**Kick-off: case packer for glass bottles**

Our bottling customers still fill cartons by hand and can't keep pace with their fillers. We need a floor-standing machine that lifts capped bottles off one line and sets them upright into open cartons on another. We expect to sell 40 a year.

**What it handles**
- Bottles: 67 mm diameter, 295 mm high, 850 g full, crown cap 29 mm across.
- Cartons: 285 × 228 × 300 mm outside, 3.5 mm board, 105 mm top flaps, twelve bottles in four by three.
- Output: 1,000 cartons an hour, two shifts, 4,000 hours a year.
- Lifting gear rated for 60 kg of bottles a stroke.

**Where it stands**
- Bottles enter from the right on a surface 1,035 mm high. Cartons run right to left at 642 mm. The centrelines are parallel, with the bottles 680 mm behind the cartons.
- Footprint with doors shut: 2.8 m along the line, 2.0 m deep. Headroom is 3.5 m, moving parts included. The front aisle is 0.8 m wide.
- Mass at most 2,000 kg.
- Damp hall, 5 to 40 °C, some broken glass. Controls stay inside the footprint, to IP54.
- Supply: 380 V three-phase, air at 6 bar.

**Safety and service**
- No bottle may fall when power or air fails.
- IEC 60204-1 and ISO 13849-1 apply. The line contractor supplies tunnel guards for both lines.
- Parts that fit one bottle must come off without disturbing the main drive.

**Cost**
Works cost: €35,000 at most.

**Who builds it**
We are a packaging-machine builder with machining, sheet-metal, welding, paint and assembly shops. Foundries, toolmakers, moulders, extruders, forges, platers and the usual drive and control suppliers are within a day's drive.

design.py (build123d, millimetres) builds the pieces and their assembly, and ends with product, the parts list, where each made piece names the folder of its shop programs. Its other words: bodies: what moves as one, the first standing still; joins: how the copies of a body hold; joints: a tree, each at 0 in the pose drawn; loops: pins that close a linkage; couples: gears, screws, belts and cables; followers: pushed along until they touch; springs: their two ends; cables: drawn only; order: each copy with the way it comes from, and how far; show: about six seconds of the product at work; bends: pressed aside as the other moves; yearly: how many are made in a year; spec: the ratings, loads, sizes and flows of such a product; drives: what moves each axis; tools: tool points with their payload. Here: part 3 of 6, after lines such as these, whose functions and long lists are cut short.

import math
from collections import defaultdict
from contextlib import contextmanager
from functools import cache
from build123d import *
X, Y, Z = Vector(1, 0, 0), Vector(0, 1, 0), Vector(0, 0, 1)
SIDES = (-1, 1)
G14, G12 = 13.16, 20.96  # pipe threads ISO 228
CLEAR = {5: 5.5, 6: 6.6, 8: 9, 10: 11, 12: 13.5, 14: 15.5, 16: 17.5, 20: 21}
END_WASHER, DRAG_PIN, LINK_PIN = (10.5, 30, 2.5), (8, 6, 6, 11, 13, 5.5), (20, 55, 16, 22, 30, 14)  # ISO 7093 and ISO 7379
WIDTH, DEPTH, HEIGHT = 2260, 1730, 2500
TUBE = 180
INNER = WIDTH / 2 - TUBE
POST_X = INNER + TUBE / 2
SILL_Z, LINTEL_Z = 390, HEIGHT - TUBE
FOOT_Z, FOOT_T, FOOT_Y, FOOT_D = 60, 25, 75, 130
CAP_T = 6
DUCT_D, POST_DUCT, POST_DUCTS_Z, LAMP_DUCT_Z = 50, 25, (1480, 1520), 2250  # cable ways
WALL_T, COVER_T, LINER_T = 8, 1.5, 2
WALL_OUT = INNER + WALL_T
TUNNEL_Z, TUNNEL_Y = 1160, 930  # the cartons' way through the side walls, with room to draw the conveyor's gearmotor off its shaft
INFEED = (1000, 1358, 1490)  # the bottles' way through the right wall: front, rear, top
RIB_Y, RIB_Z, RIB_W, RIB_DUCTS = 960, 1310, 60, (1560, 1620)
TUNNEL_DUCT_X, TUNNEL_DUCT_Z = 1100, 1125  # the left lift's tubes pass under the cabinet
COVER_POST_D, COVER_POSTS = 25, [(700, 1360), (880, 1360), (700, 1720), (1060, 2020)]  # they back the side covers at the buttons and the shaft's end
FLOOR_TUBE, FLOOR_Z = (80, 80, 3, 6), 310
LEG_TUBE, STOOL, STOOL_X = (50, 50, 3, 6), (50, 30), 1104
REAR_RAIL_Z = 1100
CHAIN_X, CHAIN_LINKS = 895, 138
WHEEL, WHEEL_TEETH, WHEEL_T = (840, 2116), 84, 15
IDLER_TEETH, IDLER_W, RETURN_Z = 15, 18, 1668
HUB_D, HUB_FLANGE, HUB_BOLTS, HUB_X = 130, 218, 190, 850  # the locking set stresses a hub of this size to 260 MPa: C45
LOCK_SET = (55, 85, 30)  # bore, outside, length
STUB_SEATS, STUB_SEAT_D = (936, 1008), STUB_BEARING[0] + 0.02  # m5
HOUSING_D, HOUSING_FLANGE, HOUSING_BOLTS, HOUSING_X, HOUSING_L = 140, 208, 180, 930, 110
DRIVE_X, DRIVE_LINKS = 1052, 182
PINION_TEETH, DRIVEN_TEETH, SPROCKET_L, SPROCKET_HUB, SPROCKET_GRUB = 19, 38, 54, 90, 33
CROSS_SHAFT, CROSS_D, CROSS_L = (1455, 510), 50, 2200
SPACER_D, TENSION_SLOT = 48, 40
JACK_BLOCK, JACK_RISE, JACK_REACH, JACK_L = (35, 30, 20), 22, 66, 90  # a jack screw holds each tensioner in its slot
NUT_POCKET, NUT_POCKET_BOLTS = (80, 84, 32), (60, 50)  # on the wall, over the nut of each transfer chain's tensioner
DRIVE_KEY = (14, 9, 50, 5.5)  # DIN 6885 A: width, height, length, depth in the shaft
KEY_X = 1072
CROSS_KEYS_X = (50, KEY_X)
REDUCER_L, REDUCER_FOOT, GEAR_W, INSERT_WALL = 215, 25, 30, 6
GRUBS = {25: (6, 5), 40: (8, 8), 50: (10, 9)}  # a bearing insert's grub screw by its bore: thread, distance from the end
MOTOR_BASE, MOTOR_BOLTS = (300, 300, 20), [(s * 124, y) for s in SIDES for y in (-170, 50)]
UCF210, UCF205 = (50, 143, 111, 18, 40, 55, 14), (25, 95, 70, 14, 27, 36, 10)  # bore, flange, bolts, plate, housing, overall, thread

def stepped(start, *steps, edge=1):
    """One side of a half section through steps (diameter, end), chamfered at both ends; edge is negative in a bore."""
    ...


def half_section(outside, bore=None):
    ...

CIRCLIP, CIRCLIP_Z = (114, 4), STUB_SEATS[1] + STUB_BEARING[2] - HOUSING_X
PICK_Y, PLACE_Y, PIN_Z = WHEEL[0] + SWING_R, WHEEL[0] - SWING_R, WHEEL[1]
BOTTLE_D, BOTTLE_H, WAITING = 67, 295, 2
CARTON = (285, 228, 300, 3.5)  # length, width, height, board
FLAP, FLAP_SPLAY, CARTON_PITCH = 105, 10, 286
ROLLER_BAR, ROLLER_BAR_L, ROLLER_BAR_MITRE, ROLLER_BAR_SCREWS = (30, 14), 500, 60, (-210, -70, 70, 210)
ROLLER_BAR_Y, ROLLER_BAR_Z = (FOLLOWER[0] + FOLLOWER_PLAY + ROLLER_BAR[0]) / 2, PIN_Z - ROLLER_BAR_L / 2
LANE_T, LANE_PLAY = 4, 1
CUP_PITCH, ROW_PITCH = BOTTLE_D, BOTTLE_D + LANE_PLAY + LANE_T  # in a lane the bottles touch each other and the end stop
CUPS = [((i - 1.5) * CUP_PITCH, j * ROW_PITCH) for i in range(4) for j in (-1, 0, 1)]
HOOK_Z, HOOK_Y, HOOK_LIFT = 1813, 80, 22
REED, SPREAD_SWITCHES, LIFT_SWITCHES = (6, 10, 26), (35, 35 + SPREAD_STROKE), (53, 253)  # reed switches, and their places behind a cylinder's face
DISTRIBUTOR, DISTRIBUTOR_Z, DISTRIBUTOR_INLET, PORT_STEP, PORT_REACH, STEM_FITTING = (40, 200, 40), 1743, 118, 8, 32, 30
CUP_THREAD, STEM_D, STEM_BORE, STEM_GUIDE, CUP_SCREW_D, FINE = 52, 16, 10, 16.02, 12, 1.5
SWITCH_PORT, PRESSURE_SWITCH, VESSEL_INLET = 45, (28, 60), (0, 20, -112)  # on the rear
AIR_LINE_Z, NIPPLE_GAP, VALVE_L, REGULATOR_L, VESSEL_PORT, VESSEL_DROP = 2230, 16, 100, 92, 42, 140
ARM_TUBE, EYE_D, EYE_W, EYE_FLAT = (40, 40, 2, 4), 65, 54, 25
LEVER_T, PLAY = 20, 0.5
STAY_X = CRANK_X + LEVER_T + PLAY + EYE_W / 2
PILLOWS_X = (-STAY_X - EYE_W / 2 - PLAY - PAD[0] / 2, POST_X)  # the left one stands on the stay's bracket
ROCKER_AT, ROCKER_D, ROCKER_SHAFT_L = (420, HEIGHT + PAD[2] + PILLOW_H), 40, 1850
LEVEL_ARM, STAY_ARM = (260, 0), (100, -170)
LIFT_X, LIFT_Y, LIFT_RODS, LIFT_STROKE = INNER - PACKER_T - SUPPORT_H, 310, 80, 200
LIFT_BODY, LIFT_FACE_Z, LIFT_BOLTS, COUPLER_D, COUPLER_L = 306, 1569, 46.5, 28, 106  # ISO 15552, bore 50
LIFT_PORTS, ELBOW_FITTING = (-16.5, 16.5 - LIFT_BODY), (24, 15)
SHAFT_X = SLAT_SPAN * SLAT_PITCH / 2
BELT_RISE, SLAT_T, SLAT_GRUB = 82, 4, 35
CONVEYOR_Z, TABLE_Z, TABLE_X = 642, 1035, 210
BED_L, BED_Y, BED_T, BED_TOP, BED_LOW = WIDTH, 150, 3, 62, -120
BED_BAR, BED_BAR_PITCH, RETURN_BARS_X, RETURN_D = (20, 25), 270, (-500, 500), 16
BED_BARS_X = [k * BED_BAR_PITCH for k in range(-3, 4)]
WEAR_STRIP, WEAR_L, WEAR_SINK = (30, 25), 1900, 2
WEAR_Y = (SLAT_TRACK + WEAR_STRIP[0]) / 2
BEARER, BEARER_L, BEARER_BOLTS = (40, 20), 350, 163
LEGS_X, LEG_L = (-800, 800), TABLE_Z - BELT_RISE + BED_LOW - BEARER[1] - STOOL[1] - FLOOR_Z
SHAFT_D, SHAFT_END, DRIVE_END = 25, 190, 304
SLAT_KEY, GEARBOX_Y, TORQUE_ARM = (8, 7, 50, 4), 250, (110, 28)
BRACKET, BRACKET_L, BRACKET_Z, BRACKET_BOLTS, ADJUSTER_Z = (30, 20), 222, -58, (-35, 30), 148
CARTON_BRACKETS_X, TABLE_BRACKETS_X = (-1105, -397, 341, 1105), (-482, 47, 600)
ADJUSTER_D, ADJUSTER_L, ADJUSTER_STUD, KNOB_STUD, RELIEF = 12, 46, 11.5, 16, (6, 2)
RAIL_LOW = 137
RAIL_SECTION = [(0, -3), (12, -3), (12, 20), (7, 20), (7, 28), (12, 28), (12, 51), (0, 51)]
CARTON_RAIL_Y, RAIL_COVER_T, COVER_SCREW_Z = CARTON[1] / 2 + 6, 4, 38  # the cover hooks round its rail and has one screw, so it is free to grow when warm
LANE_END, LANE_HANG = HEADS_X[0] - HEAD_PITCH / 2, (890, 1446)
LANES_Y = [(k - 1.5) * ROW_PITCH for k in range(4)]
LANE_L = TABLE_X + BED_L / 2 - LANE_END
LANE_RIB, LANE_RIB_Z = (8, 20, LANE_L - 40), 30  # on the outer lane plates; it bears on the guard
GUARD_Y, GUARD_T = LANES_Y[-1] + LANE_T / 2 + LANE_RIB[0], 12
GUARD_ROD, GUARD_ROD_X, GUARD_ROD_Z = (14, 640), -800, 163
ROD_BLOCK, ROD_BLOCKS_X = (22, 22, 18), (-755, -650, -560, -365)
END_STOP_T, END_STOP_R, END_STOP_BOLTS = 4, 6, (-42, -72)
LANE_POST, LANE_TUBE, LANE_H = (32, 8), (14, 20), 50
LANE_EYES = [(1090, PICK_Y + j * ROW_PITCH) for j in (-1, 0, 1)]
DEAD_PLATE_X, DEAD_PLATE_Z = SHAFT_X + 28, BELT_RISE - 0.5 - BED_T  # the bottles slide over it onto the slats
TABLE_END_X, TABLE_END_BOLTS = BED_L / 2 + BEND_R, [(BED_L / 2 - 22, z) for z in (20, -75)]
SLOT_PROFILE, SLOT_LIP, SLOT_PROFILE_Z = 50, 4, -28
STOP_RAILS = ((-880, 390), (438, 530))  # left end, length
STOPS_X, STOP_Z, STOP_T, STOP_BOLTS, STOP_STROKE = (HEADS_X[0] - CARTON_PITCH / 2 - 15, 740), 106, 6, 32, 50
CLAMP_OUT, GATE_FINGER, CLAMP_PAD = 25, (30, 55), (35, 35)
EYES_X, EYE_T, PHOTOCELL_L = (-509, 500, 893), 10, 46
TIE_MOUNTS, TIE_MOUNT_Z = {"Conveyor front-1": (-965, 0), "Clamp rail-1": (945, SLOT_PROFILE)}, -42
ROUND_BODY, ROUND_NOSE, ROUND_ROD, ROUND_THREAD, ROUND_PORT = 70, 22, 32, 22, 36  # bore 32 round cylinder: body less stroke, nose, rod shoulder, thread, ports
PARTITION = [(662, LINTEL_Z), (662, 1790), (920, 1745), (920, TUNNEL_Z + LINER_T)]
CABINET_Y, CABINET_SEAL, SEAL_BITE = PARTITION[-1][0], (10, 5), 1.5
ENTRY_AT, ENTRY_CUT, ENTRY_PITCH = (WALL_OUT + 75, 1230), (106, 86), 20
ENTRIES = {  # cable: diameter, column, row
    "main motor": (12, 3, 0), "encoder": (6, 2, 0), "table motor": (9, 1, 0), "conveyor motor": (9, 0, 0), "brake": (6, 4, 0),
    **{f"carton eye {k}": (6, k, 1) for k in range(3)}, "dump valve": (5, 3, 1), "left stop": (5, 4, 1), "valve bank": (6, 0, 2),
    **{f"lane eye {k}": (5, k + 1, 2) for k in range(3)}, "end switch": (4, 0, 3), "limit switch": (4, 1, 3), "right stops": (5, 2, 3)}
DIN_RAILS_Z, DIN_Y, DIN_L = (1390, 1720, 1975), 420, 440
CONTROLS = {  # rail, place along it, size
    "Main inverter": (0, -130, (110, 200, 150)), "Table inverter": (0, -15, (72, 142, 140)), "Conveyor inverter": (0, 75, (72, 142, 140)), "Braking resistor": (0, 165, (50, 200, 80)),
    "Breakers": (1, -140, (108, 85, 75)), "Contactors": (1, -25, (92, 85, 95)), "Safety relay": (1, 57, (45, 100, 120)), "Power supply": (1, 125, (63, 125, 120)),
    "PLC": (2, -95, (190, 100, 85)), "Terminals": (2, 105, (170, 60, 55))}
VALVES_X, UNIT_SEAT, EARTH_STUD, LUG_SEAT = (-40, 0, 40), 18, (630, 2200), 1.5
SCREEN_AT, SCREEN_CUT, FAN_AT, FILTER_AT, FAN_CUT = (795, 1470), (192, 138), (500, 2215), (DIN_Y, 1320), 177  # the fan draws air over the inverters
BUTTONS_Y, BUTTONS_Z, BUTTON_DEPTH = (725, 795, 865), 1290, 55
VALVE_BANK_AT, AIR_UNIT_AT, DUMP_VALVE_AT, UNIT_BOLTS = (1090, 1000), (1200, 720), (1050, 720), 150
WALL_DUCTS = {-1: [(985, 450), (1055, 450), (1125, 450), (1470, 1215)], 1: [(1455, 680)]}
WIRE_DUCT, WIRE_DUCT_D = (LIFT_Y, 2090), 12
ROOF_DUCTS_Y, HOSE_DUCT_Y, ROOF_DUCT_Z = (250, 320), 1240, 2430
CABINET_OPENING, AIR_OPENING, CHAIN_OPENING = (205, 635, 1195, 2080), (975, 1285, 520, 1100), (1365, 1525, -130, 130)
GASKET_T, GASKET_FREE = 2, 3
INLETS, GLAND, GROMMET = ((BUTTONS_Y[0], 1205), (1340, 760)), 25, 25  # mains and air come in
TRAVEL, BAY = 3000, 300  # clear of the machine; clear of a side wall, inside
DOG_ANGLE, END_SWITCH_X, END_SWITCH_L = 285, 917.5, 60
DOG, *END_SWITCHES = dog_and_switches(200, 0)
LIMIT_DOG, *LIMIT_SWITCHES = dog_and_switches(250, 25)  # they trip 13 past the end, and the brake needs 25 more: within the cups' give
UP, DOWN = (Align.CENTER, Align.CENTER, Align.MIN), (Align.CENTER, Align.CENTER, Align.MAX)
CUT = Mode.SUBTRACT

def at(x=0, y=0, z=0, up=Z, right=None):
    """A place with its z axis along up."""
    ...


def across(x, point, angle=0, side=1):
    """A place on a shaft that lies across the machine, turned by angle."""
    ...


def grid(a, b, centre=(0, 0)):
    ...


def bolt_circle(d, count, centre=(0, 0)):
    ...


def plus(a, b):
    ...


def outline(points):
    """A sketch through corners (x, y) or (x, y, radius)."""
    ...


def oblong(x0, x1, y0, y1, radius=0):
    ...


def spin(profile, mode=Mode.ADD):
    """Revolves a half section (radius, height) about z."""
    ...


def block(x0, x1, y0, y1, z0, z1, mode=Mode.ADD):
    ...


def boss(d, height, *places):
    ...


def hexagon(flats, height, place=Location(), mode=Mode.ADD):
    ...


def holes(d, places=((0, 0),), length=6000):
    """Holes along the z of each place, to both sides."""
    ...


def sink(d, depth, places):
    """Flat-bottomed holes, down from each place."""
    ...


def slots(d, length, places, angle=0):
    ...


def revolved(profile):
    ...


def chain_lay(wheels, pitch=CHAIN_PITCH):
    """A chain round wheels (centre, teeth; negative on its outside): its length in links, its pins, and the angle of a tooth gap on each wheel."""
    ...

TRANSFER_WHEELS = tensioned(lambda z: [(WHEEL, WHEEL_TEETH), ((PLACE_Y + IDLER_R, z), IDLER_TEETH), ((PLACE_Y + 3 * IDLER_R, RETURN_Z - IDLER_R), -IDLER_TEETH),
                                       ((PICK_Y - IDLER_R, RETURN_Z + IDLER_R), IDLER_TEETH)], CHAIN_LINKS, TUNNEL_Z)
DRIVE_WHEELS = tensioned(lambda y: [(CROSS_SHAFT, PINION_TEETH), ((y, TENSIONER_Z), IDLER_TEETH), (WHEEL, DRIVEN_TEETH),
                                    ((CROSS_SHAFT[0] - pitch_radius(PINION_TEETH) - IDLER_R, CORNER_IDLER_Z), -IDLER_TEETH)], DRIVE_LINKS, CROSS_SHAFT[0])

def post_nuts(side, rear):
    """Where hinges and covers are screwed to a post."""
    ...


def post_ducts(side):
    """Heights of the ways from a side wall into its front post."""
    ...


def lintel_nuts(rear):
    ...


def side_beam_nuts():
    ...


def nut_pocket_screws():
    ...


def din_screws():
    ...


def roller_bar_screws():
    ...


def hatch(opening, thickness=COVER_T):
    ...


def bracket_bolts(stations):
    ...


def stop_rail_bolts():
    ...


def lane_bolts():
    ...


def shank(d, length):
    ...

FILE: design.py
def make_lift_cylinder():
    with BuildPart() as part:
        extrude(oblong(-31, 31, -31, 31, 8), -LIFT_BODY)
        for z in (-33, -LIFT_BODY):
            extrude(oblong(-32.5, 32.5, -32.5, 32.5, 6).moved(at(z=z)), 33)
        boss(40, 27)
        sink(50, LIFT_BODY - 66, [at(z=-33)])
        holes(20.2, length=100)
        sink(8, 16, [at(x, y, -LIFT_BODY, -Z) for x, y in grid(LIFT_BOLTS, LIFT_BOLTS)])
        sink(G14, 10, [at(0, 32.5, z, Y) for z in LIFT_PORTS])
    return part.part


def reed_switch(seat, clip):
    with BuildPart() as part:
        with Locations((seat + REED[0] / 2, 0)):
            Box(*REED)
        if clip:
            Cylinder(seat + 1.5, 10)
            holes(2 * seat)
            block(-2 * seat, 0, 0.7 - seat, seat - 0.7, -5, 5, CUT)
    return part.part


def make_lift_piston():
    low = 33 - LIFT_BODY
    return revolved(half_section(stepped(low, (49.8, -33 - LIFT_STROKE), (20, 37), (16, 69))))


def round_cylinder(stroke, tail):
    """Bore 32, its shoulder at z = 0; the ports with their push-in elbows face +y."""
    length = ROUND_BODY + stroke
    with BuildPart() as part:
        spin(half_section(stepped(-length, (38, 20 - length), (35, -20), (38, 0), (ROUND_NOSE, 20))))
        if tail:
            boss(10, ROUND_THREAD, at(z=-length, up=-Z))
        boss(13, ROUND_PORT, at(z=-10, up=Y), at(z=10 - length, up=Y))
        sink(32, length - 40, [at(z=-20)])
        holes(12.2, length=60)
    return part.part


def round_piston(stroke):
    return revolved(half_section(stepped(20 - ROUND_BODY - stroke, (31.8, -20 - stroke), (12, ROUND_ROD), (10, ROUND_ROD + ROUND_THREAD))))


def elbow_fitting(tube_d):
    with BuildPart() as part:
        boss(G14, 8, at(up=-Z))
        hexagon(17, 6)
        boss(16, ELBOW_FITTING[1] + 9)
        boss(18, ELBOW_FITTING[0], at(z=ELBOW_FITTING[1], up=X))
        sink(7, ELBOW_FITTING[1] + 12, [at(z=-8, up=-Z)])
        sink(tube_d, ELBOW_FITTING[0], [at(ELBOW_FITTING[0], 0, ELBOW_FITTING[1], X)])
    return part.part


def make_stem_fitting():
    with BuildPart() as part:
        hexagon(21, 18)
        boss(14, STEM_FITTING)
        holes(6)
        sink(STEM_D, 15, [at(up=-Z)])
    return part.part


def distributor_ports():
    """For each cup, where its tube leaves the distributor."""
    return [(math.copysign(PORT_REACH, x), y + PORT_STEP * (1 if abs(x) > CUP_PITCH else -1) * (-1 if y > 0 else 1)) for x, y in CUPS]

def make_distributor():
    with BuildPart() as part:
        Box(*DISTRIBUTOR)
        chamfer(part.edges().filter_by(Axis.Y), 4)
        boss(14, PORT_REACH, *(at(0, y, 0, X * math.copysign(1, x)) for x, y in distributor_ports()))
        boss(20, DISTRIBUTOR_INLET, at(up=Y))
        holes(CLEAR[6], [(0, s * HOOK_Y) for s in SIDES])
    return part.part


def make_nipple():
    with BuildPart() as part:
        Cylinder(G12 / 2, NIPPLE_GAP + 24)
        hexagon(24, NIPPLE_GAP, at(z=-NIPPLE_GAP / 2))
        holes(14)
    return part.part


def make_valve_body():
    """Two-way brass valve along z; its coil stands on +x."""
    with BuildPart() as part:
        boss(34, VALVE_L)
        for z in (0, VALVE_L - 20):
            hexagon(38, 20, at(z=z))
        boss(50, 42, at(-12, 0, VALVE_L / 2, X))
        holes(15)
        sink(G12, 14, [at(up=-Z), at(z=VALVE_L)])
    return part.part


def make_valve_coil():
    with BuildPart() as part:
        extrude(oblong(-21, 21, -21, 21, 12).moved(at(30, 0, VALVE_L / 2, X)), 52)
        boss(12, 12, at(82, 0, VALVE_L / 2, X))
        block(44, 70, -13, 13, VALVE_L / 2 - 48, VALVE_L / 2)  # plug
    return part.part


def make_silencer():
    with BuildPart() as part:
        spin([(7, -12), (G12 / 2, -12), (G12 / 2, 0), (11, 8), (9, 42), (0, 42), (0, 36), (7, 36)])
        hexagon(24, 8)
    return part.part


def make_regulator():
    """The air runs along x; the gauge faces -y."""
    with BuildPart() as part:
        Box(REGULATOR_L, 64, 60)
        chamfer(part.edges().filter_by(Axis.Z), 12)
        sink(G12, 14, [at(s * REGULATOR_L / 2, up=s * X) for s in SIDES])
        holes(12, [at(up=X)])
        holes(24)
        sink(G14, 10, [GAUGE_PORT])
    return part.part


def make_regulator_bonnet():
    with BuildPart() as part:
        spin([(0, -58), (26, -58, 6), (30, -30), (12, -30), (12, 30), (30, 30), (27, 52), (22, 56), (26, 62), (25, 122, 5), (0, 122)])
        holes(12, [at(up=X)])
    return part.part


def make_gauge_case():
    return revolved([*shank(G14, 9), (G14 / 2, 0), (27, 0), (27, 24, 2), (21, 24), (21, 23), (22, 23), (22, 20), (0, 20)])


def make_gauge_dial():
    return revolved([(0, 20), (22, 20), (22, 23), (0, 23)])


def make_air_vessel():
    with BuildPart() as part:
        spin([(0, 40), (32, 40, 3), (32, -80, 3), (14, -80), (14, -VESSEL_DROP), (0, -VESSEL_DROP)])
        hexagon(40, 34, at(z=-128))
        boss(28, VESSEL_PORT, at(up=-X))
        boss(12, 52, (-4, 0))
        sink(56, 104, [at(z=32)])
        sink(G12, 14, [at(-VESSEL_PORT, up=-X)])
        sink(12, 118, [at()])
        sink(G14, 10, [at(*VESSEL_INLET, Y)])
        sink(8, VESSEL_INLET[1], [at(*VESSEL_INLET, Y)])
    return part.part


def make_pressure_switch():
    d, length = PRESSURE_SWITCH
    with BuildPart() as part:
        spin([*shank(G14, 9), (G14 / 2, 12), (d / 2, 12), (d / 2, length, 3), (0, length)])
        hexagon(22, 12)
    return part.part


def make_tie_mount():
    with BuildPart() as part:
        extrude(oblong(-10, 10, -10, 10, 2), 2)
        Box(10, 10, 5, align=UP)
        block(-2.5, 2.5, -5, 5, 2, 3.5, CUT)
    return part.part


def make_spread_valve():
    with BuildPart() as part:
        block(32, 56, -18, 18, -70, 36)
        boss(12, 16, (46, 0, 36))
        boss(12, 28, at(44, 0, -10, -Y), at(44, 0, -40, -Y))
    return part.part


def make_star_knob():
    with BuildPart() as part:
        spin([*shank(8, KNOB_STUD), (4, 0), (10, 0), (11, 12), (24, 14), (24, 26, 5), (0, 26)])
        sink(14, 20, [at(x, y, 28) for x, y in bolt_circle(54, 7)])
    return part.part


def make_end_switch():
    return revolved(half_section(stepped(0, (18, END_SWITCH_L))))


def make_photocell():
    return revolved(half_section(stepped(-12, (18, 32), (12, PHOTOCELL_L))))


# ---------------------------------------------------------------- bought units: controls

def make_din_rail():  # EN 60715, 35 x 7.5
    with BuildPart() as part:
        half = [(13.5, 0), (13.5, 6.5), (17.5, 6.5), (17.5, 7.5), (12.5, 7.5), (12.5, 1)]
        extrude(Plane.YZ * outline(half + [(-y, z) for y, z in half[::-1]]), DIN_L / 2, both=True)
        holes(CLEAR[5], [(y - DIN_Y, 0) for y, _ in din_screws()[::len(DIN_RAILS_Z)]])
    return part.part


def din_unit(name):
    width, height, depth = CONTROLS[name][2]
    with BuildPart() as part:
        block(-width / 2, width / 2, -height / 2, height / 2, 3, depth)
        chamfer(part.edges().group_by(Axis.Z)[-1].filter_by(Axis.X), 10)
        block(-width, width, -14, 14, 0, 7.5, CUT)
        block(-width, width, -17.5, 17.5, 6.5, 7.5, CUT)
    return part.part


def make_valve_bank():
    with BuildPart() as part:
        block(-UNIT_BOLTS / 2 - 10, UNIT_BOLTS / 2 + 10, -35, 35, 0, UNIT_SEAT)
        for x in VALVES_X:
            block(x - 14, x + 14, -65, 65, UNIT_SEAT, 60)
        holes(CLEAR[5], [(s * UNIT_BOLTS / 2, 0) for s in SIDES])
    return part.part


def make_air_service_unit():
    with BuildPart() as part:
        block(-UNIT_BOLTS / 2 - 10, UNIT_BOLTS / 2 + 10, -15, 15, 0, UNIT_SEAT)
        block(-62, 62, -30, 30, UNIT_SEAT, 80)
        boss(48, 150, at(-32, 0, 50, -Y), at(32, 0, 50, -Y))
        boss(40, 95, at(-32, 0, 50, Y))
        boss(42, 22, (-32, 0, 80))
        holes(CLEAR[5], [(s * UNIT_BOLTS / 2, 0) for s in SIDES])
    return part.part


def make_dump_valve():
    """The air comes in at -x and leaves at +y; its two coils face +z."""
    with BuildPart() as part:
        block(-15, 15, -UNIT_BOLTS / 2 - 10, UNIT_BOLTS / 2 + 10, 0, UNIT_SEAT)
        block(-35, 35, -30, 30, UNIT_SEAT, 80)
        for s in SIDES:
            block(s * 2, s * 30, -15, 15, 80, 125)
        boss(30, 62, at(0, 0, 58, -Y))  # silencer
        holes(CLEAR[5], [(0, s * UNIT_BOLTS / 2) for s in SIDES])
    return part.part


def entry_hole(name):
    _, column, row = ENTRIES[name]
    return (column - 2) * ENTRY_PITCH, (row - 1.5) * ENTRY_PITCH


def make_entry_plate():
    """Its membranes are pierced where a cable passes, and grip it."""
    width, height = ENTRY_CUT
    with BuildPart() as part:
        extrude(oblong(-width / 2 - 8, width / 2 + 8, -height / 2 - 8, height / 2 + 8, 5), 5)
        Box(width, height, 12, align=DOWN)
        catches(width, LINER_T)
        for name, (d, _, _) in ENTRIES.items():
            holes(d + 0.2, [entry_hole(name)])
    return part.part


def make_hatch_gasket():
    with BuildPart() as part:
        add(hatch(CABINET_OPENING, GASKET_FREE))
        extrude(oblong(*CABINET_OPENING, 10), GASKET_FREE, mode=CUT)
    return part.part


def make_cabinet_seal():
    """It sticks on the cover, and bears on the edges of partition and liner and on the corners of post and beam."""
    width, thickness = CABINET_SEAL
    over, front, top = (width + LINER_T) / 2, TUBE - SEAL_BITE, LINTEL_Z + SEAL_BITE
    knee, eave = (plus(point, (over, over)) for point in PARTITION[1:3])
    floor = PARTITION[-1][1] - over
    with BuildPart() as part:
        with BuildSketch():
            add(outline([(front, top), (knee[0], top), knee, eave, (eave[0], floor), (front, floor)]))
            offset(amount=-width, mode=CUT)
        extrude(amount=thickness)
    return part.part


def catches(width, wall=COVER_T):
    for s in SIDES:
        extrude(Plane.XZ * outline([(s * width / 2, -wall), (s * (width / 2 + 0.7), -wall), (s * width / 2, -12)]), 40, both=True)


def make_touch_screen():
    width, height = SCREEN_CUT
    with BuildPart() as part:
        extrude(oblong(-width / 2 - 6, width / 2 + 6, -height / 2 - 6, height / 2 + 6, 5), 6)
        Box(width, height, 34, align=DOWN)
        block(-77, 77, -43, 43, 5, 6, CUT)
        catches(width)
    return part.part


def operator(head):
    return revolved([(0, -BUTTON_DEPTH), (11, -BUTTON_DEPTH), (11, 0), (15, 0), (15, 14), (head / 2, 16), (head / 2, 30, 5), (0, 30)])


def grommet(hole, wall, bore):
    rim = hole / 2
    return revolved([(bore / 2, -wall - 3), (rim - 0.5, -wall - 3), (rim + 0.8, -wall), (rim, -wall), (rim, 0), (rim + 3.5, 0), (rim + 3.5, 2), (bore / 2, 2)])


def make_cable_gland():
    with BuildPart() as part:
        spin([*shank(GLAND, 9), (GLAND / 2, 0), (13, 0), (13, 30, 4), (0, 30)])
        for z in (0, 13):
            hexagon(30, 7, at(z=z))
        holes(14)
    return part.part


def make_earth_lug():
    with BuildPart() as part:
        boss(12, LUG_SEAT)
        block(0, 14, -3, 3, 0, LUG_SEAT)
        block(12, 22, -3, 3, 0, 6)
        holes(CLEAR[6])
    return part.part


def filter_grille(depth, wall):  # the filter mat is left off
    with BuildPart() as part:
        extrude(oblong(-FAN_CUT / 2 - 13, FAN_CUT / 2 + 13, -FAN_CUT / 2 - 13, FAN_CUT / 2 + 13, 6), 14)
        Box(FAN_CUT, FAN_CUT, depth, align=DOWN)
        sink(FAN_CUT - 10, depth + 10, [at(z=10)])
        slots(8, FAN_CUT - 20, [(0, 14 * k) for k in range(-5, 6)])
        catches(FAN_CUT, wall)
    return part.part


# ---------------------------------------------------------------- what the machine works on

def make_bottle():
    return revolved([(0, 0), (BOTTLE_D / 2, 0, 5), (BOTTLE_D / 2, 214, 25), (16, 240, 20), (12.5, 278), (13.5, 280), (13.5, BOTTLE_H, 2), (0, BOTTLE_H)])


def make_carton():
    length, width, height, board = CARTON
    lean, rise = FLAP * math.sin(math.radians(FLAP_SPLAY)), FLAP * math.cos(math.radians(FLAP_SPLAY))
    with BuildPart() as part:
        Box(length, width, height, align=UP)
        block(board - length / 2, length / 2 - board, board - width / 2, width / 2 - board, board, height, CUT)
        for s in SIDES:
            block(s * length / 2, s * (length / 2 - board), 6 - width / 2, width / 2 - 6, height, height + FLAP)
            flap = [(width / 2, height), (width / 2 + lean, height + rise), (width / 2 + lean - board, height + rise), (width / 2 - board, height)]
            extrude(Plane.YZ * outline([(s * y, z) for y, z in flap]), length / 2 - 4, both=True)
    return part.part


# ---------------------------------------------------------------- assembly

class Line:
    """The assembly line's record: where each copy goes, on which body, in what order, and what joins it."""

    def __init__(self):
        self.places, self.bodies, self.order, self.joins = defaultdict(list), defaultdict(list), [], []
        self.joints, self.couples, self.loops, self.drives, self.springs, self.followers, self.bends = [], [], [], [], [], [], []
        self.body, self.origin = "frame", Location()

    def way(self, direction):
        return [round(v, 6) + 0 for v in (self.origin * Pos(direction)).position - self.origin.position]

    def point(self, x, y, z):
        return [round(v, 4) + 0 for v in (self.origin * Pos(x, y, z)).position]

    def copy(self, piece, place, body=None):
        self.places[piece].append(self.origin * place)
        name = f"{piece}-{len(self.places[piece])}"
        self.bodies[body or self.body].append(name)
        return name

    def place_of(self, name):
        piece, _, number = name.rpartition("-")
        return self.places[piece][int(number) - 1]

    def step(self, names, way, travel=TRAVEL):
        if isinstance(way, str):
            self.order.append({"put": names, "in_place": way})
        elif isinstance(way, list):
            self.order.append({"put": names, "path": [self.way(move) for move in way]})
        else:
            self.order.append({"put": names, "from": self.way(way), "travel": travel})

    def put_all(self, piece, places, way=None, travel=TRAVEL, **joins):
        """Puts copies from way, or each along its own z, and joins them: weld=..., press=..."""
        names, steps = [], defaultdict(list)
        for place in places:
            names.append(self.copy(piece, place))
            steps[tuple(round(v, 6) for v in Plane(place).z_dir) if way is None else 0].append(names[-1])
        for direction, copies in steps.items():
            self.step(copies, Vector(direction) if way is None else way, travel)
        for kind, others in joins.items():
            self.joins += [[name, other, kind] for name in names for other in ([others] if isinstance(others, str) else others)]
        return names

    def put(self, piece, place, way=None, travel=TRAVEL, **joins):
        return self.put_all(piece, [place], way, travel, **joins)[0]

    def unit(self, parts, way, travel=TRAVEL):
        """Puts the parts (piece, place, body) of one bought unit together."""
        names = [self.copy(*part) for part in parts]
        self.step(names, way, travel)
        return names

    def screws(self, piece, places, way=None, beyond=5):
        return self.put_all(piece, places, way, int(piece.rpartition("x")[2]) + beyond)

    def bolts(self, piece, places, grip):
        """Screws through grip, each with its nut."""
        self.screws(piece, places)
        self.put_all("Nut " + piece.split()[-1].partition("x")[0], [place * at(z=-grip, up=-Z) for place in places], travel=int(piece.rpartition("x")[2]) - grip + 70)

    def joint(self, name, kind, on, moves, point, axis, **more):
        self.joints.append({"name": name, "type": kind, "on": on, "moves": moves, "at": self.point(*point), "axis": self.way(axis), **more})

    @contextmanager
    def on(self, body=None, origin=Location()):
        before = self.body, self.origin
        self.body, self.origin = body or self.body, self.origin * origin
        yield
        self.body, self.origin = before

    @contextmanager
    def aside(self, name, way, travel=TRAVEL):
        """What is put in this block is built on the bench, and goes in as one."""
        outer, self.order = self.order, []
        yield
        outer.append({"group": name, "steps": self.order})
        self.order = outer
        self.step(["@" + name], way, travel)


line = Line()
put, put_all, screws, bolts = line.put, line.put_all, line.screws, line.bolts
HAND = {-1: "left", 1: "right"}


def rivet_nuts(host, places):
    put_all("Rivet nut", places, travel=30, crimp=host)


def flat_on_side(side, inner, thickness, point=(0, 0)):
    """The place of a plate that stands across x, from inner outward."""
    return across(inner if side > 0 else -inner - thickness, point)


def jack_places(side):
    """On the wall under each tensioner, with z the way that its chain pulls."""
    return at(side * INNER, *TRANSFER_WHEELS[1][0], Z, -side * X), at(side * WALL_OUT, *DRIVE_WHEELS[1][0], -Y, side * X)


def weld_frame():
    posts, beams, walls = {}, {}, {}
    base, low, high = FOOT_Z + FOOT_T, SILL_Z - TUBE / 2, HEIGHT - TUBE / 2
    ends = {"Front": TUBE / 2, "Rear": DEPTH - TUBE / 2}
    for s in SIDES:
        with line.aside(f"{HAND[s]} side frame", s * X):
            for end, y in ends.items():
                if end == "Rear":
                    beams[s] = [put("Duct beam" if s < 0 < k else "Side beam", at(s * POST_X, TUBE if s * k > 0 else DEPTH - TUBE, z, s * k * Y, s * X), Y, weld=posts[s, "Front"]) for k, z in ((-1, low), (1, high))]
                posts[s, end] = put(f"{end} {HAND[s]} post", at(s * POST_X, y, base), Y, weld=beams.get(s, []))
                put("Foot plate", at(s * POST_X, y, FOOT_Z, Z, X if end == "Front" else -X), -Z, weld=posts[s, end])
                put("Lamp cap" if (s, end) == (-1, "Front") else "Post cap", at(s * POST_X, y, HEIGHT - CAP_T), weld=posts[s, end])
            walls[s] = put(f"{HAND[s].title()} wall", flat_on_side(s, INNER, WALL_T), -s * X, weld=[*beams[s], posts[s, "Front"], posts[s, "Rear"]])
            for piece in ["Outfeed liner"] if s < 0 else ["Infeed liner", "Table liner"]:
                put(piece, flat_on_side(s, WALL_OUT, TUBE - WALL_T), s * X, weld=walls[s])
            if s < 0:
                put("Partition", flat_on_side(s, WALL_OUT, TUBE - WALL_T), s * X, weld=[walls[s], beams[s][1], "Outfeed liner-1"])
            put_all("Cover post", [across(s * WALL_OUT, point, side=s) for point in COVER_POSTS], weld=walls[s])
            for place, way in zip(jack_places(s), (-s * X, s * X)):
                put("Jack block", place * Pos(0, 0, JACK_REACH), way, weld=walls[s])
            put("Wall rib", at(s * WALL_OUT, RIB_Y + s * WALL_T / 2, 0, -s * Y, s * X), s * X, weld=walls[s])
        if s < 0:
            ties = [(put("Sill", at(-INNER, y, low, X, -Y), weld=posts[s, end]), end) for end, y in ends.items()]
            ties.append((put("Front lintel", at(-INNER, ends["Front"], high, X), weld=posts[s, "Front"]), "Front"))
            ties.append((put("Rear lintel", at(INNER, ends["Rear"], high, -X, -Y), X, weld=posts[s, "Rear"]), "Rear"))
            ties.append((put("Rear rail", at(-INNER, DEPTH - LEG_TUBE[0] / 2, REAR_RAIL_Z - LEG_TUBE[1] / 2, X, -Y), weld=posts[s, "Rear"]), "Rear"))
            rails = [put("Floor rail", at(-INNER, PICK_Y + k * BEARER_BOLTS, FLOOR_Z - FLOOR_TUBE[1] / 2, X, -Y), weld=beams[s][0]) for k in SIDES]
    line.joins += [[tie, posts[1, end], "weld"] for tie, end in ties] + [[rail, beams[1][0], "weld"] for rail in rails]
    put("Motor base", at(0, CROSS_SHAFT[0], FLOOR_Z), weld=[rails[1], ties[1][0]])
    bracket = put("Stay bracket", flat_on_side(-1, STAY_X + EYE_W / 2 + PLAY, LEVER_T, plus(ROCKER_AT, STAY_ARM)), Z, weld=ties[2][0])
    for x, seat in zip(PILLOWS_X, (bracket, beams[1][1])):
        put("Bearing pad", at(x, ROCKER_AT[0], HEIGHT), weld=seat)
    for k, rail in zip(SIDES, rails):
        for s, x in zip(SIDES, LEGS_X):
            leg = put("Table leg", at(x, PICK_Y + k * BEARER_BOLTS, FLOOR_Z), weld=rail)
            put("Stool", at(x, PICK_Y + k * BEARER_BOLTS, FLOOR_Z + LEG_L), weld=leg)
            put("Stool", at(s * STOOL_X, PLACE_Y + k * BEARER_BOLTS, SILL_Z), s * X, weld=beams[s][0])
    hosts = {**{name: post_nuts(s, end == "Rear") for (s, end), name in posts.items()}, **{name: lintel_nuts(end == "Rear") for name, end in ties[2:4]},
             **{name: side_beam_nuts() for s in SIDES for name in beams[s]}}
    for host, places in hosts.items():
        rivet_nuts(host, [line.place_of(host) * place for place in places])
    for s in SIDES:
        put_all("Wall grommet", [across(s * WALL_OUT, point, side=s) for point in WALL_DUCTS[s]], snap=walls[s])
        put_all("Post grommet", [*(at(s * POST_X, TUBE, z, Y) for z in post_ducts(s)), *(at(s * INNER, TUBE / 2, z, -s * X) for z in POST_DUCTS_Z)], travel=BAY, snap=posts[s, "Front"])
    put_all("Post grommet", [*(at(-POST_X, y, LINTEL_Z, -Z) for y in (*ROOF_DUCTS_Y, HOSE_DUCT_Y)), *(at(-INNER, y, ROOF_DUCT_Z, X) for y in ROOF_DUCTS_Y)], travel=100, snap=beams[-1][1])
    put("Wire grommet", across(-WALL_OUT, WIRE_DUCT, side=-1), snap=walls[-1])
    put("Liner grommet", at(-TUNNEL_DUCT_X, TUNNEL_Y, TUNNEL_DUCT_Z, -Y), travel=100, snap="Outfeed liner-1")
    feet = grid(2 * POST_X, DEPTH - 2 * FOOT_Y, (0, DEPTH / 2))
    for k, (x, y) in enumerate(feet):
        with line.aside(f"foot {k + 1}", -Z):
            put("Levelling foot", at(x, y, 0))
            put("Nut M24", at(x, y, FOOT_Z, -Z), Z)


def grub_place(bore, end):
    d, back = GRUBS[bore]
    return at(0, bore / 2 + d, end - back, Y)


def flange_bearing(size, unit, place, body, way, travel=TRAVEL):
    """Bolts a flange unit on and returns the place of its grub screw."""
    bore, _, spacing, plate, _, overall, thread = unit
    line.unit([(f"Flange unit {size}", place), (f"Flange insert {size}", place, body)], way, travel)
    wall = WALL_T if size == 50 else BED_T
    bolts(f"Bolt M{thread}x{40 if size == 50 else 30}", [place * at(x, y, plate) for x, y in grid(spacing, spacing)], plate + wall)
    return place * grub_place(bore, overall)


def idler(name, side, x, wheel, angle, chain, driver):
    """An idler sprocket on its spacer and bolt; the chain turns it."""
    inside = x < INNER
    out = -side if inside else side
    put("Idler spacer" if inside else "Long idler spacer", across(side * (INNER if inside else WALL_OUT), wheel, side=out), travel=BAY)
    _, sprocket = line.unit([("Idler bearing", across(side * x - out * IDLER_W / 2, wheel, side=out)), ("Idler", across(side * x, wheel, angle), name)], out * X, BAY)
    grip = (WALL_OUT - x if inside else x - INNER) + IDLER_W / 2
    bolts("Bolt M20x100" if inside else "Bolt M20x140", [across(side * x + out * IDLER_W / 2, wheel, 90 * inside, out)], grip)  # the nut's flats stand along the tensioner's slot
    line.joint(name, "hinge", "frame", name, (side * x, *wheel), X)
    line.couples.append({"follows": name, "drive": f"{HAND[side]} sprocket", "between": [sprocket, driver], "belt": chain})


def fit_drive():
    gaps, drive_gaps = chain_lay(TRANSFER_WHEELS)[2], chain_lay(DRIVE_WHEELS)[2]
    key_on = lambda place, z: place * at(CROSS_D / 2 - DRIVE_KEY[3], 0, z, X, Z)
    shaft, motor = across(0, CROSS_SHAFT, drive_gaps[0]), at(0, CROSS_SHAFT[0] - REDUCER_L, CROSS_SHAFT[1] - 10, -Y)
    line.unit([("Main reducer", across(0, CROSS_SHAFT)), ("Main motor", motor), ("Main brake", motor), ("Main encoder", motor), ("Main output", shaft, "cross shaft")], [Y * -100, Z * TRAVEL])
    screws("Bolt M16x45", [at(x, CROSS_SHAFT[0] + y, FLOOR_Z + MOTOR_BASE[2] + REDUCER_FOOT) for x, y in MOTOR_BOLTS])
    put_all("End switch", [across(-END_SWITCH_X, point, side=-1) for point in END_SWITCHES])
    put_all("Limit switch", [across(-END_SWITCH_X, point, side=-1) for point in LIMIT_SWITCHES])
    put_all("Sensor nut", [across(-WALL_OUT, point, side=-1) for point in END_SWITCHES + LIMIT_SWITCHES])
    line.joint("cross shaft", "hinge", "frame", "cross shaft", (0, *CROSS_SHAFT), X)
    for n, s in enumerate(SIDES, 1):
        name, stub = f"{HAND[s]} sprocket", across(s * HUB_X, WHEEL, drive_gaps[2], s)
        half = across(0, CROSS_SHAFT, drive_gaps[0], s)
        put_all("Roller bar", [at(s * (INNER - ROLLER_BAR[1] / 2), PLACE_Y + k * ROLLER_BAR_Y, ROLLER_BAR_Z, -s * k * Z, -k * Y) for k in SIDES], -s * X, BAY)
        screws("Countersunk M6x20", [across(s * (INNER - ROLLER_BAR[1]), p, side=-s) for p in roller_bar_screws()])
        with line.on("cross shaft"), line.aside(f"{HAND[s]} cross shaft", s * X):
            cross = put("Cross shaft", half)
            put("Key 14x50", key_on(half, CROSS_KEYS_X[0]), press=cross)  # keys sit tight in P9 seats, and are drawn at the seats' size
        grub = flange_bearing(50, UCF210, at(s * WALL_OUT, *CROSS_SHAFT, s * X, s * Y), "cross shaft", s * X)
        with line.aside(f"{HAND[s]} bearing housing", -s * X, BAY):
            housing = put("Stub housing", across(s * HOUSING_X, WHEEL, side=s))
            with line.aside(f"{HAND[s]} stub shaft", s * X):
                with line.on(name):
                    spindle = put("Stub shaft", stub)
                for k, x in zip(SIDES, STUB_SEATS):
                    _, ring = line.unit([("Stub bearing outer", across(s * x, WHEEL, side=s)), ("Stub bearing inner", across(s * x, WHEEL, side=s), name)], k * s * X)
                    line.joins.append([ring, spindle, "press"])
            put("Circlip", across(s * (HOUSING_X + CIRCLIP_Z), WHEEL, side=s), snap=housing)
        screws("Screw M12x25", [across(s * WALL_OUT, p, side=s) for p in bolt_circle(HOUSING_BOLTS, 6, WHEEL)])
        with line.on(name):
            with line.aside(name, -s * X, BAY):
                hub = put("Sprocket hub", across(s * HUB_X, WHEEL, side=s))
                large = put("Large sprocket", across(s * CHAIN_X - WHEEL_T / 2, WHEEL), -s * X)
                screws("Bolt M12x30", [across(s * (CHAIN_X - WHEEL_T / 2), p, side=-s) for p in bolt_circle(HUB_BOLTS, 6, WHEEL)])
                if s < 0:
                    screws("Screw M12x16", [across(-CHAIN_X - WHEEL_T / 2, plus(WHEEL, dog), side=s) for dog in (DOG, LIMIT_DOG)])
            put("Locking set", across(s * (HUB_X + LOCK_SET[2]), WHEEL, side=-s), travel=BAY, clamp=[hub, spindle])
            driven = put("Driven sprocket", across(s * DRIVE_X, WHEEL, drive_gaps[2], s))
            put("Locking set", across(s * (DRIVE_X + SPROCKET_L - 8 - LOCK_SET[2]), WHEEL, side=s), clamp=[driven, spindle])
        with line.on("cross shaft"):
            screws("Set screw M10x10", [grub])
            put("Key 14x50", key_on(half, KEY_X), travel=20, press=cross)
            pinion = put("Drive pinion", across(s * DRIVE_X, CROSS_SHAFT, drive_gaps[0], s))
            screws("Set screw M10x20", [across(s * DRIVE_X, CROSS_SHAFT, drive_gaps[0], s) * at(0, CROSS_D / 2 + 20, SPROCKET_GRUB, Y)])
        line.joint(name, "hinge", "frame", name, (s * STUB_SEATS[0], *WHEEL), X)
        if s < 0:
            line.couples.append({"follows": name, "drive": "transfer.turn", "ratio": 1, "between": [large, "Long pins-1"], "belt": "Transfer chain-1"})
            line.couples.append({"follows": "cross shaft", "drive": name, "ratio": DRIVEN_TEETH / PINION_TEETH, "between": [pinion, driven], "belt": "Drive chain-1"})
        else:
            line.couples.append({"follows": name, "drive": "cross shaft", "ratio": PINION_TEETH / DRIVEN_TEETH, "between": [driven, pinion], "belt": "Drive chain-2"})
        for k, which in ((1, "low"), (2, "middle"), (3, "rear")):
            idler(f"{HAND[s]} {which} idler", s, CHAIN_X, TRANSFER_WHEELS[k][0], gaps[k], f"Transfer chain-{n}", large)
            line.couples[-1]["crossed"] = TRANSFER_WHEELS[k][1] < 0
        for k, which in ((1, "tension"), (3, "corner")):
            idler(f"{HAND[s]} {which} idler", s, DRIVE_X, DRIVE_WHEELS[k][0], drive_gaps[k], f"Drive chain-{n}", driven)
            line.couples[-1]["crossed"] = DRIVE_WHEELS[k][1] < 0
        put("Nut pocket", across(s * WALL_OUT, TRANSFER_WHEELS[1][0], side=s), travel=BAY)
        screws("Screw M8x40", [across(s * (WALL_OUT + NUT_POCKET[2]), p, side=s) for p in nut_pocket_screws()])
        for which, place in zip(("transfer", "drive"), jack_places(s)):
            with line.aside(f"{HAND[s]} {which} jack screw", Plane(place).z_dir, JACK_L):
                put("Bolt M10x90", place * Pos(JACK_RISE, 0, SPACER_D / 2 + JACK_L))
                put("Nut M10", place * Pos(JACK_RISE, 0, JACK_REACH + JACK_BLOCK[2]), -Plane(place).z_dir)
        put("Drive chain", across(s * DRIVE_X, (0, 0)), "opened")
    # 3 kW at 1,450 rpm, 60:1 in the reducer and 2:1 in the chains: 72 degrees a second, 1,900 N m after losses
    line.drives.append({"joint": "transfer.turn", "by": ["Main reducer-1", "Main output-1"], "rated": 1900, "peak": 2850, "speed": 72, "brake": True})


def outside_bed(side, x, z, off=0):
    return at(x, side * (BED_Y + off), z, side * Y, -side * X)


def weld_bed(name, bearers_x):
    front = put(f"{name.title()} front", at(0, -BED_Y, 0, X))
    bar_z = BELT_RISE - SLAT_T - WEAR_STRIP[1] - BED_BAR[1] / 2
    bars = put_all("Bed bar", [at(x, 0, bar_z, -Y) for x in BED_BARS_X], Y, weld=front)
    bars += put_all("Return bar", [at(x, BED_Y - BED_T, -BELT_RISE - RETURN_D / 2, -Y) for x in RETURN_BARS_X], Y, weld=front)
    rear = put(f"{name.title()} rear", at(0, BED_Y, 0, -X, -Y), Y, weld=bars)
    put_all("Bearer", [at(x, 0, BED_LOW - BEARER[1] / 2, -Y) for x in bearers_x], -Z, weld=[front, rear])
    put_all("Wear strip", [at(0, s * WEAR_Y, BELT_RISE - SLAT_T - WEAR_STRIP[1] / 2, X) for s in SIDES], Z)
    screws("Countersunk M6x35", [at(x, s * WEAR_Y, BELT_RISE - SLAT_T - WEAR_SINK) for x in BED_BARS_X for s in SIDES])


def fit_slat_chain(name, torque, speed):
    """Shafts, sprockets, chain and gearmotor of one conveyor."""
    sprockets = []
    for s, piece, body in ((1, "Tail shaft", f"{name} tail"), (-1, "Drive shaft", name)):
        place = at(s * SHAFT_X, 0, 0, Y, -X)
        key_at = lambda z: place * at(SHAFT_D / 2 - SLAT_KEY[3], 0, z, X, Z)
        with line.on(body):
            sprockets.append(put("Slat sprocket", place, s * X if name == "conveyor" or s > 0 else Z, BAY))
            with line.aside(f"{body} shaft", Y, 500):
                shaft = put(piece, place)
                put("Key 8x50", key_at(0), press=shaft)
        grubs = [flange_bearing(25, UCF205, outside_bed(k, s * SHAFT_X, 0), body, k * Y, 170) for k in SIDES]
        with line.on(body):
            screws("Set screw M6x6", grubs)
            screws("Set screw M8x12", [place * at(0, SHAFT_D / 2 + 12, SLAT_GRUB, Y)])
            if s < 0:
                put("Key 8x50", key_at(GEARBOX_Y), travel=20, press=shaft)
        line.joint(body, "hinge", "frame", body, (s * SHAFT_X, 0, 0), -Y)
    gearbox = at(-SHAFT_X, GEARBOX_Y, 0, -Y)
    case, _, output = line.unit([(f"{name.title()} reducer", gearbox), (f"{name.title()} motor", at(68 - SHAFT_X, GEARBOX_Y, -63, X, Z)), (f"{name.title()} output", place * Pos(0, 0, GEARBOX_Y), name)], Y, 170)
    bolts("Bolt M10x70", [gearbox * at(*TORQUE_ARM, 46, -Z)], GEARBOX_Y - BED_Y - 46 + BED_T)
    with line.on(name):
        put("End washer", place * Pos(0, 0, DRIVE_END))
        screws("Bolt M10x20", [place * Pos(0, 0, DRIVE_END + END_WASHER[2])])
    chain = put(f"{name.title()} chain", at(up=-Y), "opened")
    line.couples.append({"follows": f"{name} tail", "drive": name, "between": sprockets, "belt": chain})
    line.drives.append({"joint": name, "by": [case, output], "rated": torque, "peak": 1.5 * torque, "speed": speed})


def fit_brackets(side, stations):
    put_all("Rail bracket", [at(x, side * (BED_Y + BRACKET[1] / 2), 0) for x in stations], Z)
    bolts("Bolt M8x35", [outside_bed(side, x, z, BRACKET[1]) for x, z in bracket_bolts(stations)], BRACKET[1] + BED_T)


def fit_knobs(side, stations):
    put_all("Star knob", [at(x, side * (BED_Y + BRACKET[1] / 2), ADJUSTER_Z + ADJUSTER_D / 2 + KNOB_STUD) for x in stations], travel=30)


def fit_guard_rod():
    y = -GUARD_Y - GUARD_T - ROD_BLOCK[2] / 2
    put_all("Rod block", [at(x, y, GUARD_ROD_Z, -Y) for x in ROD_BLOCKS_X])
    put("Guard rod", at(GUARD_ROD_X, y, GUARD_ROD_Z, X), -X)
    screws("Screw M6x30", [at(x, y - ROD_BLOCK[2] / 2, GUARD_ROD_Z, -Y) for x in ROD_BLOCKS_X])


def table_end_screws(end, side, off):
    return [outside_bed(side, end * x, z, off) for x, z in TABLE_END_BOLTS]


def fit_table():
    level = TABLE_Z - BELT_RISE
    x, z, end = LANE_HANG[0] - TABLE_X, LANE_HANG[1] - level, LANE_END - TABLE_X
    with line.on(origin=at(TABLE_X, PICK_Y, level)):
        with line.aside("bottle table", X):
            weld_bed("table", [leg - TABLE_X for leg in LEGS_X])
            for s, host in zip(SIDES, ("Table front-1", "Table rear-1")):
                rivet_nuts(host, [place for k in SIDES for place in table_end_screws(k, s, 0)])
            put("Table end", at(-TABLE_END_X, right=-X), -X)
            for s in SIDES:
                screws("Bolt M6x16", table_end_screws(-1, s, BED_T))
                fit_brackets(s, TABLE_BRACKETS_X)
                with line.aside(f"bottle guard {s + 2}", [Y * (-s * 80), Z * TRAVEL]):
                    put("Bottle guard", at(0, s * GUARD_Y + GUARD_T * (s > 0), 0, -Y))
                    put_all("Rail adjuster", [at(station, s * (GUARD_Y + GUARD_T), ADJUSTER_Z, s * Y) for station in TABLE_BRACKETS_X])
                    if s < 0:
                        fit_guard_rod()
            with line.aside("lanes", Z):
                stop = put("End stop", at(end - END_STOP_T))
                plates = [put("Lane plate", at(end, y + LANE_T / 2, BELT_RISE, -Y), X, weld=stop) for y in LANES_Y]
                for s, plate in zip(SIDES, plates[::3]):
                    put("Lane rib", at(end + LANE_L / 2, s * (GUARD_Y - LANE_RIB[0] / 2), BELT_RISE + LANE_RIB_Z, X), s * Y, weld=plate)  # stitch welds
            for s in SIDES:
                bolts("Bolt M8x20", [outside_bed(s, *p, END_STOP_T) for p in lane_bolts()], END_STOP_T + BED_T)
                put("Lane post", outside_bed(s, x, 0))
                bolts("Bolt M8x20", [outside_bed(s, *p, LANE_POST[1]) for p in bracket_bolts([x])], LANE_POST[1] + BED_T)
            put_all("End spacer", [at(x, s * BED_Y, z, -s * Y) for s in SIDES], Z)
            put_all("Lane spacer", [at(x, y + LANE_T / 2, z, Y) for y in LANES_Y[:-1]], Z)
            put("Stud M12x350", at(x, -175, z, -Y))
            put_all("Nut M12", [outside_bed(s, x, z, LANE_POST[1]) for s in SIDES])
        screws("Screw M8x40", [at(leg - TABLE_X, s * BEARER_BOLTS, BED_LOW) for leg in LEGS_X for s in SIDES])
        for s in SIDES:
            fit_knobs(s, TABLE_BRACKETS_X)
        fit_slat_chain("table", 120, 168)  # 0.55 kW, 50:1: 13 m a minute
        with line.aside("tail guard", X):
            cover = put("Table end", at(TABLE_END_X))
            put("Dead plate", at(z=DEAD_PLATE_Z), weld=cover)
            put("Tail pan", at(z=BED_LOW - BED_T), -Z, weld=cover)
        screws("Bolt M6x16", [place for s in SIDES for place in table_end_screws(1, s, BED_T)])
    for k, (x, y) in enumerate(LANE_EYES, 1):
        with line.aside(f"lane eye {k}", [Z * 30, X * BAY]):
            put("Photocell", at(x, y, INFEED[2]))
            put("Sensor nut", at(x, y, INFEED[2] + LINER_T))
        put("Sensor nut", at(x, y, INFEED[2], -Z), travel=30)

def fit_stop(name, x, head, out, pull, push):
    """A carton stop: a cylinder on a slotted bracket."""
    face = SLOT_PROFILE + STOP_T
    with line.aside(name, -Y):
        put("Stop bracket", outside_bed(-1, x, 0, SLOT_PROFILE))
        place = at(x, -BED_Y - face, STOP_Z, Y, -Z)
        cylinder = line.unit([("Stop cylinder", place), ("Stop piston", place * Pos(0, 0, out), name)], -Y)
        put("Nose nut", place * Pos(0, 0, STOP_T))
        with line.on(name):
            put(head, place * Pos(0, 0, out + ROUND_ROD))
    screws("Screw M8x16", [outside_bed(-1, x + s * STOP_BOLTS, SLOT_PROFILE_Z, face) for s in SIDES])
    line.joint(name, "slide", "frame", name, (x, -BED_Y - face, STOP_Z), Y, range=[-out, 0])
    line.drives.append({"joint": name, "by": cylinder, "rated": pull, "peak": push, "speed": 200})


def fit_conveyor():
    with line.on(origin=at(0, PLACE_Y, CONVEYOR_Z - BELT_RISE)):
        with line.aside("carton conveyor", [Z * 20, X * -TRAVEL]):
            weld_bed("conveyor", [s * STOOL_X for s in SIDES])
            for (start, length), piece in zip(STOP_RAILS, ("Gate rail", "Clamp rail")):
                here = lambda stations: [x for x in stations if start < x < start + length]
                with line.aside(piece.lower(), -Y):
                    put(piece, at(start, -BED_Y - SLOT_PROFILE / 2, SLOT_PROFILE_Z, X))
                    for x in here(x for x, _ in stop_rail_bolts()):
                        put("Slot nut", at(x, -BED_Y - SLOT_LIP, SLOT_PROFILE_Z, Y), X)
                    for x in here(sorted([*EYES_X, *(x + s * STOP_BOLTS for x in STOPS_X for s in SIDES)])):
                        put("Slot nut", outside_bed(-1, x, SLOT_PROFILE_Z, SLOT_PROFILE - SLOT_LIP), X)
            screws("Bolt M8x12", [at(x, BED_T - BED_Y, z, Y) for x, z in stop_rail_bolts()])
            for s in SIDES:
                fit_brackets(s, CARTON_BRACKETS_X)
                with line.aside(f"carton rail {s + 2}", [Y * (-s * 80), Z * TRAVEL]):
                    place = at(0, s * CARTON_RAIL_Y, RAIL_LOW, s * X, s * Y)
                    put("Carton rail", place)
                    put("Rail cover", place, X)
                    screws("Countersunk M5x16", [place * at(-RAIL_COVER_T, COVER_SCREW_Z, 0, -X)])
                    put_all("Rail adjuster", [at(x, s * (CARTON_RAIL_Y + RAIL_SECTION[1][0]), ADJUSTER_Z, s * Y) for x in CARTON_BRACKETS_X])
                fit_knobs(s, CARTON_BRACKETS_X)
            fit_slat_chain("conveyor", 110, 280)  # 0.75 kW, 30:1: 21 m a minute
            for host, (x, off) in TIE_MOUNTS.items():
                put("Tie mount", outside_bed(-1, x, TIE_MOUNT_Z, off), glue=host)
        screws("Bolt M8x40", [at(x, y, BED_LOW) for x, y in grid(2 * STOOL_X, 2 * BEARER_BOLTS)])
        fit_stop("carton gate", STOPS_X[0], "Gate finger", STOP_STROKE, 410, 480)
        fit_stop("carton clamp", STOPS_X[1], "Clamp pad", CLAMP_OUT, 100, 120)  # its stroke ends on an empty carton, so it gets only 1.5 bar
        put_all("Photocell bracket", [outside_bed(-1, x, 0, SLOT_PROFILE) for x in EYES_X])
        screws("Screw M8x20", [outside_bed(-1, x, SLOT_PROFILE_Z, SLOT_PROFILE + EYE_T) for x in EYES_X])
        put_all("Photocell", [outside_bed(-1, x, STOP_Z, SLOT_PROFILE) for x in EYES_X])
        put_all("Sensor nut", [outside_bed(-1, x, STOP_Z, SLOT_PROFILE + EYE_T) for x in EYES_X])
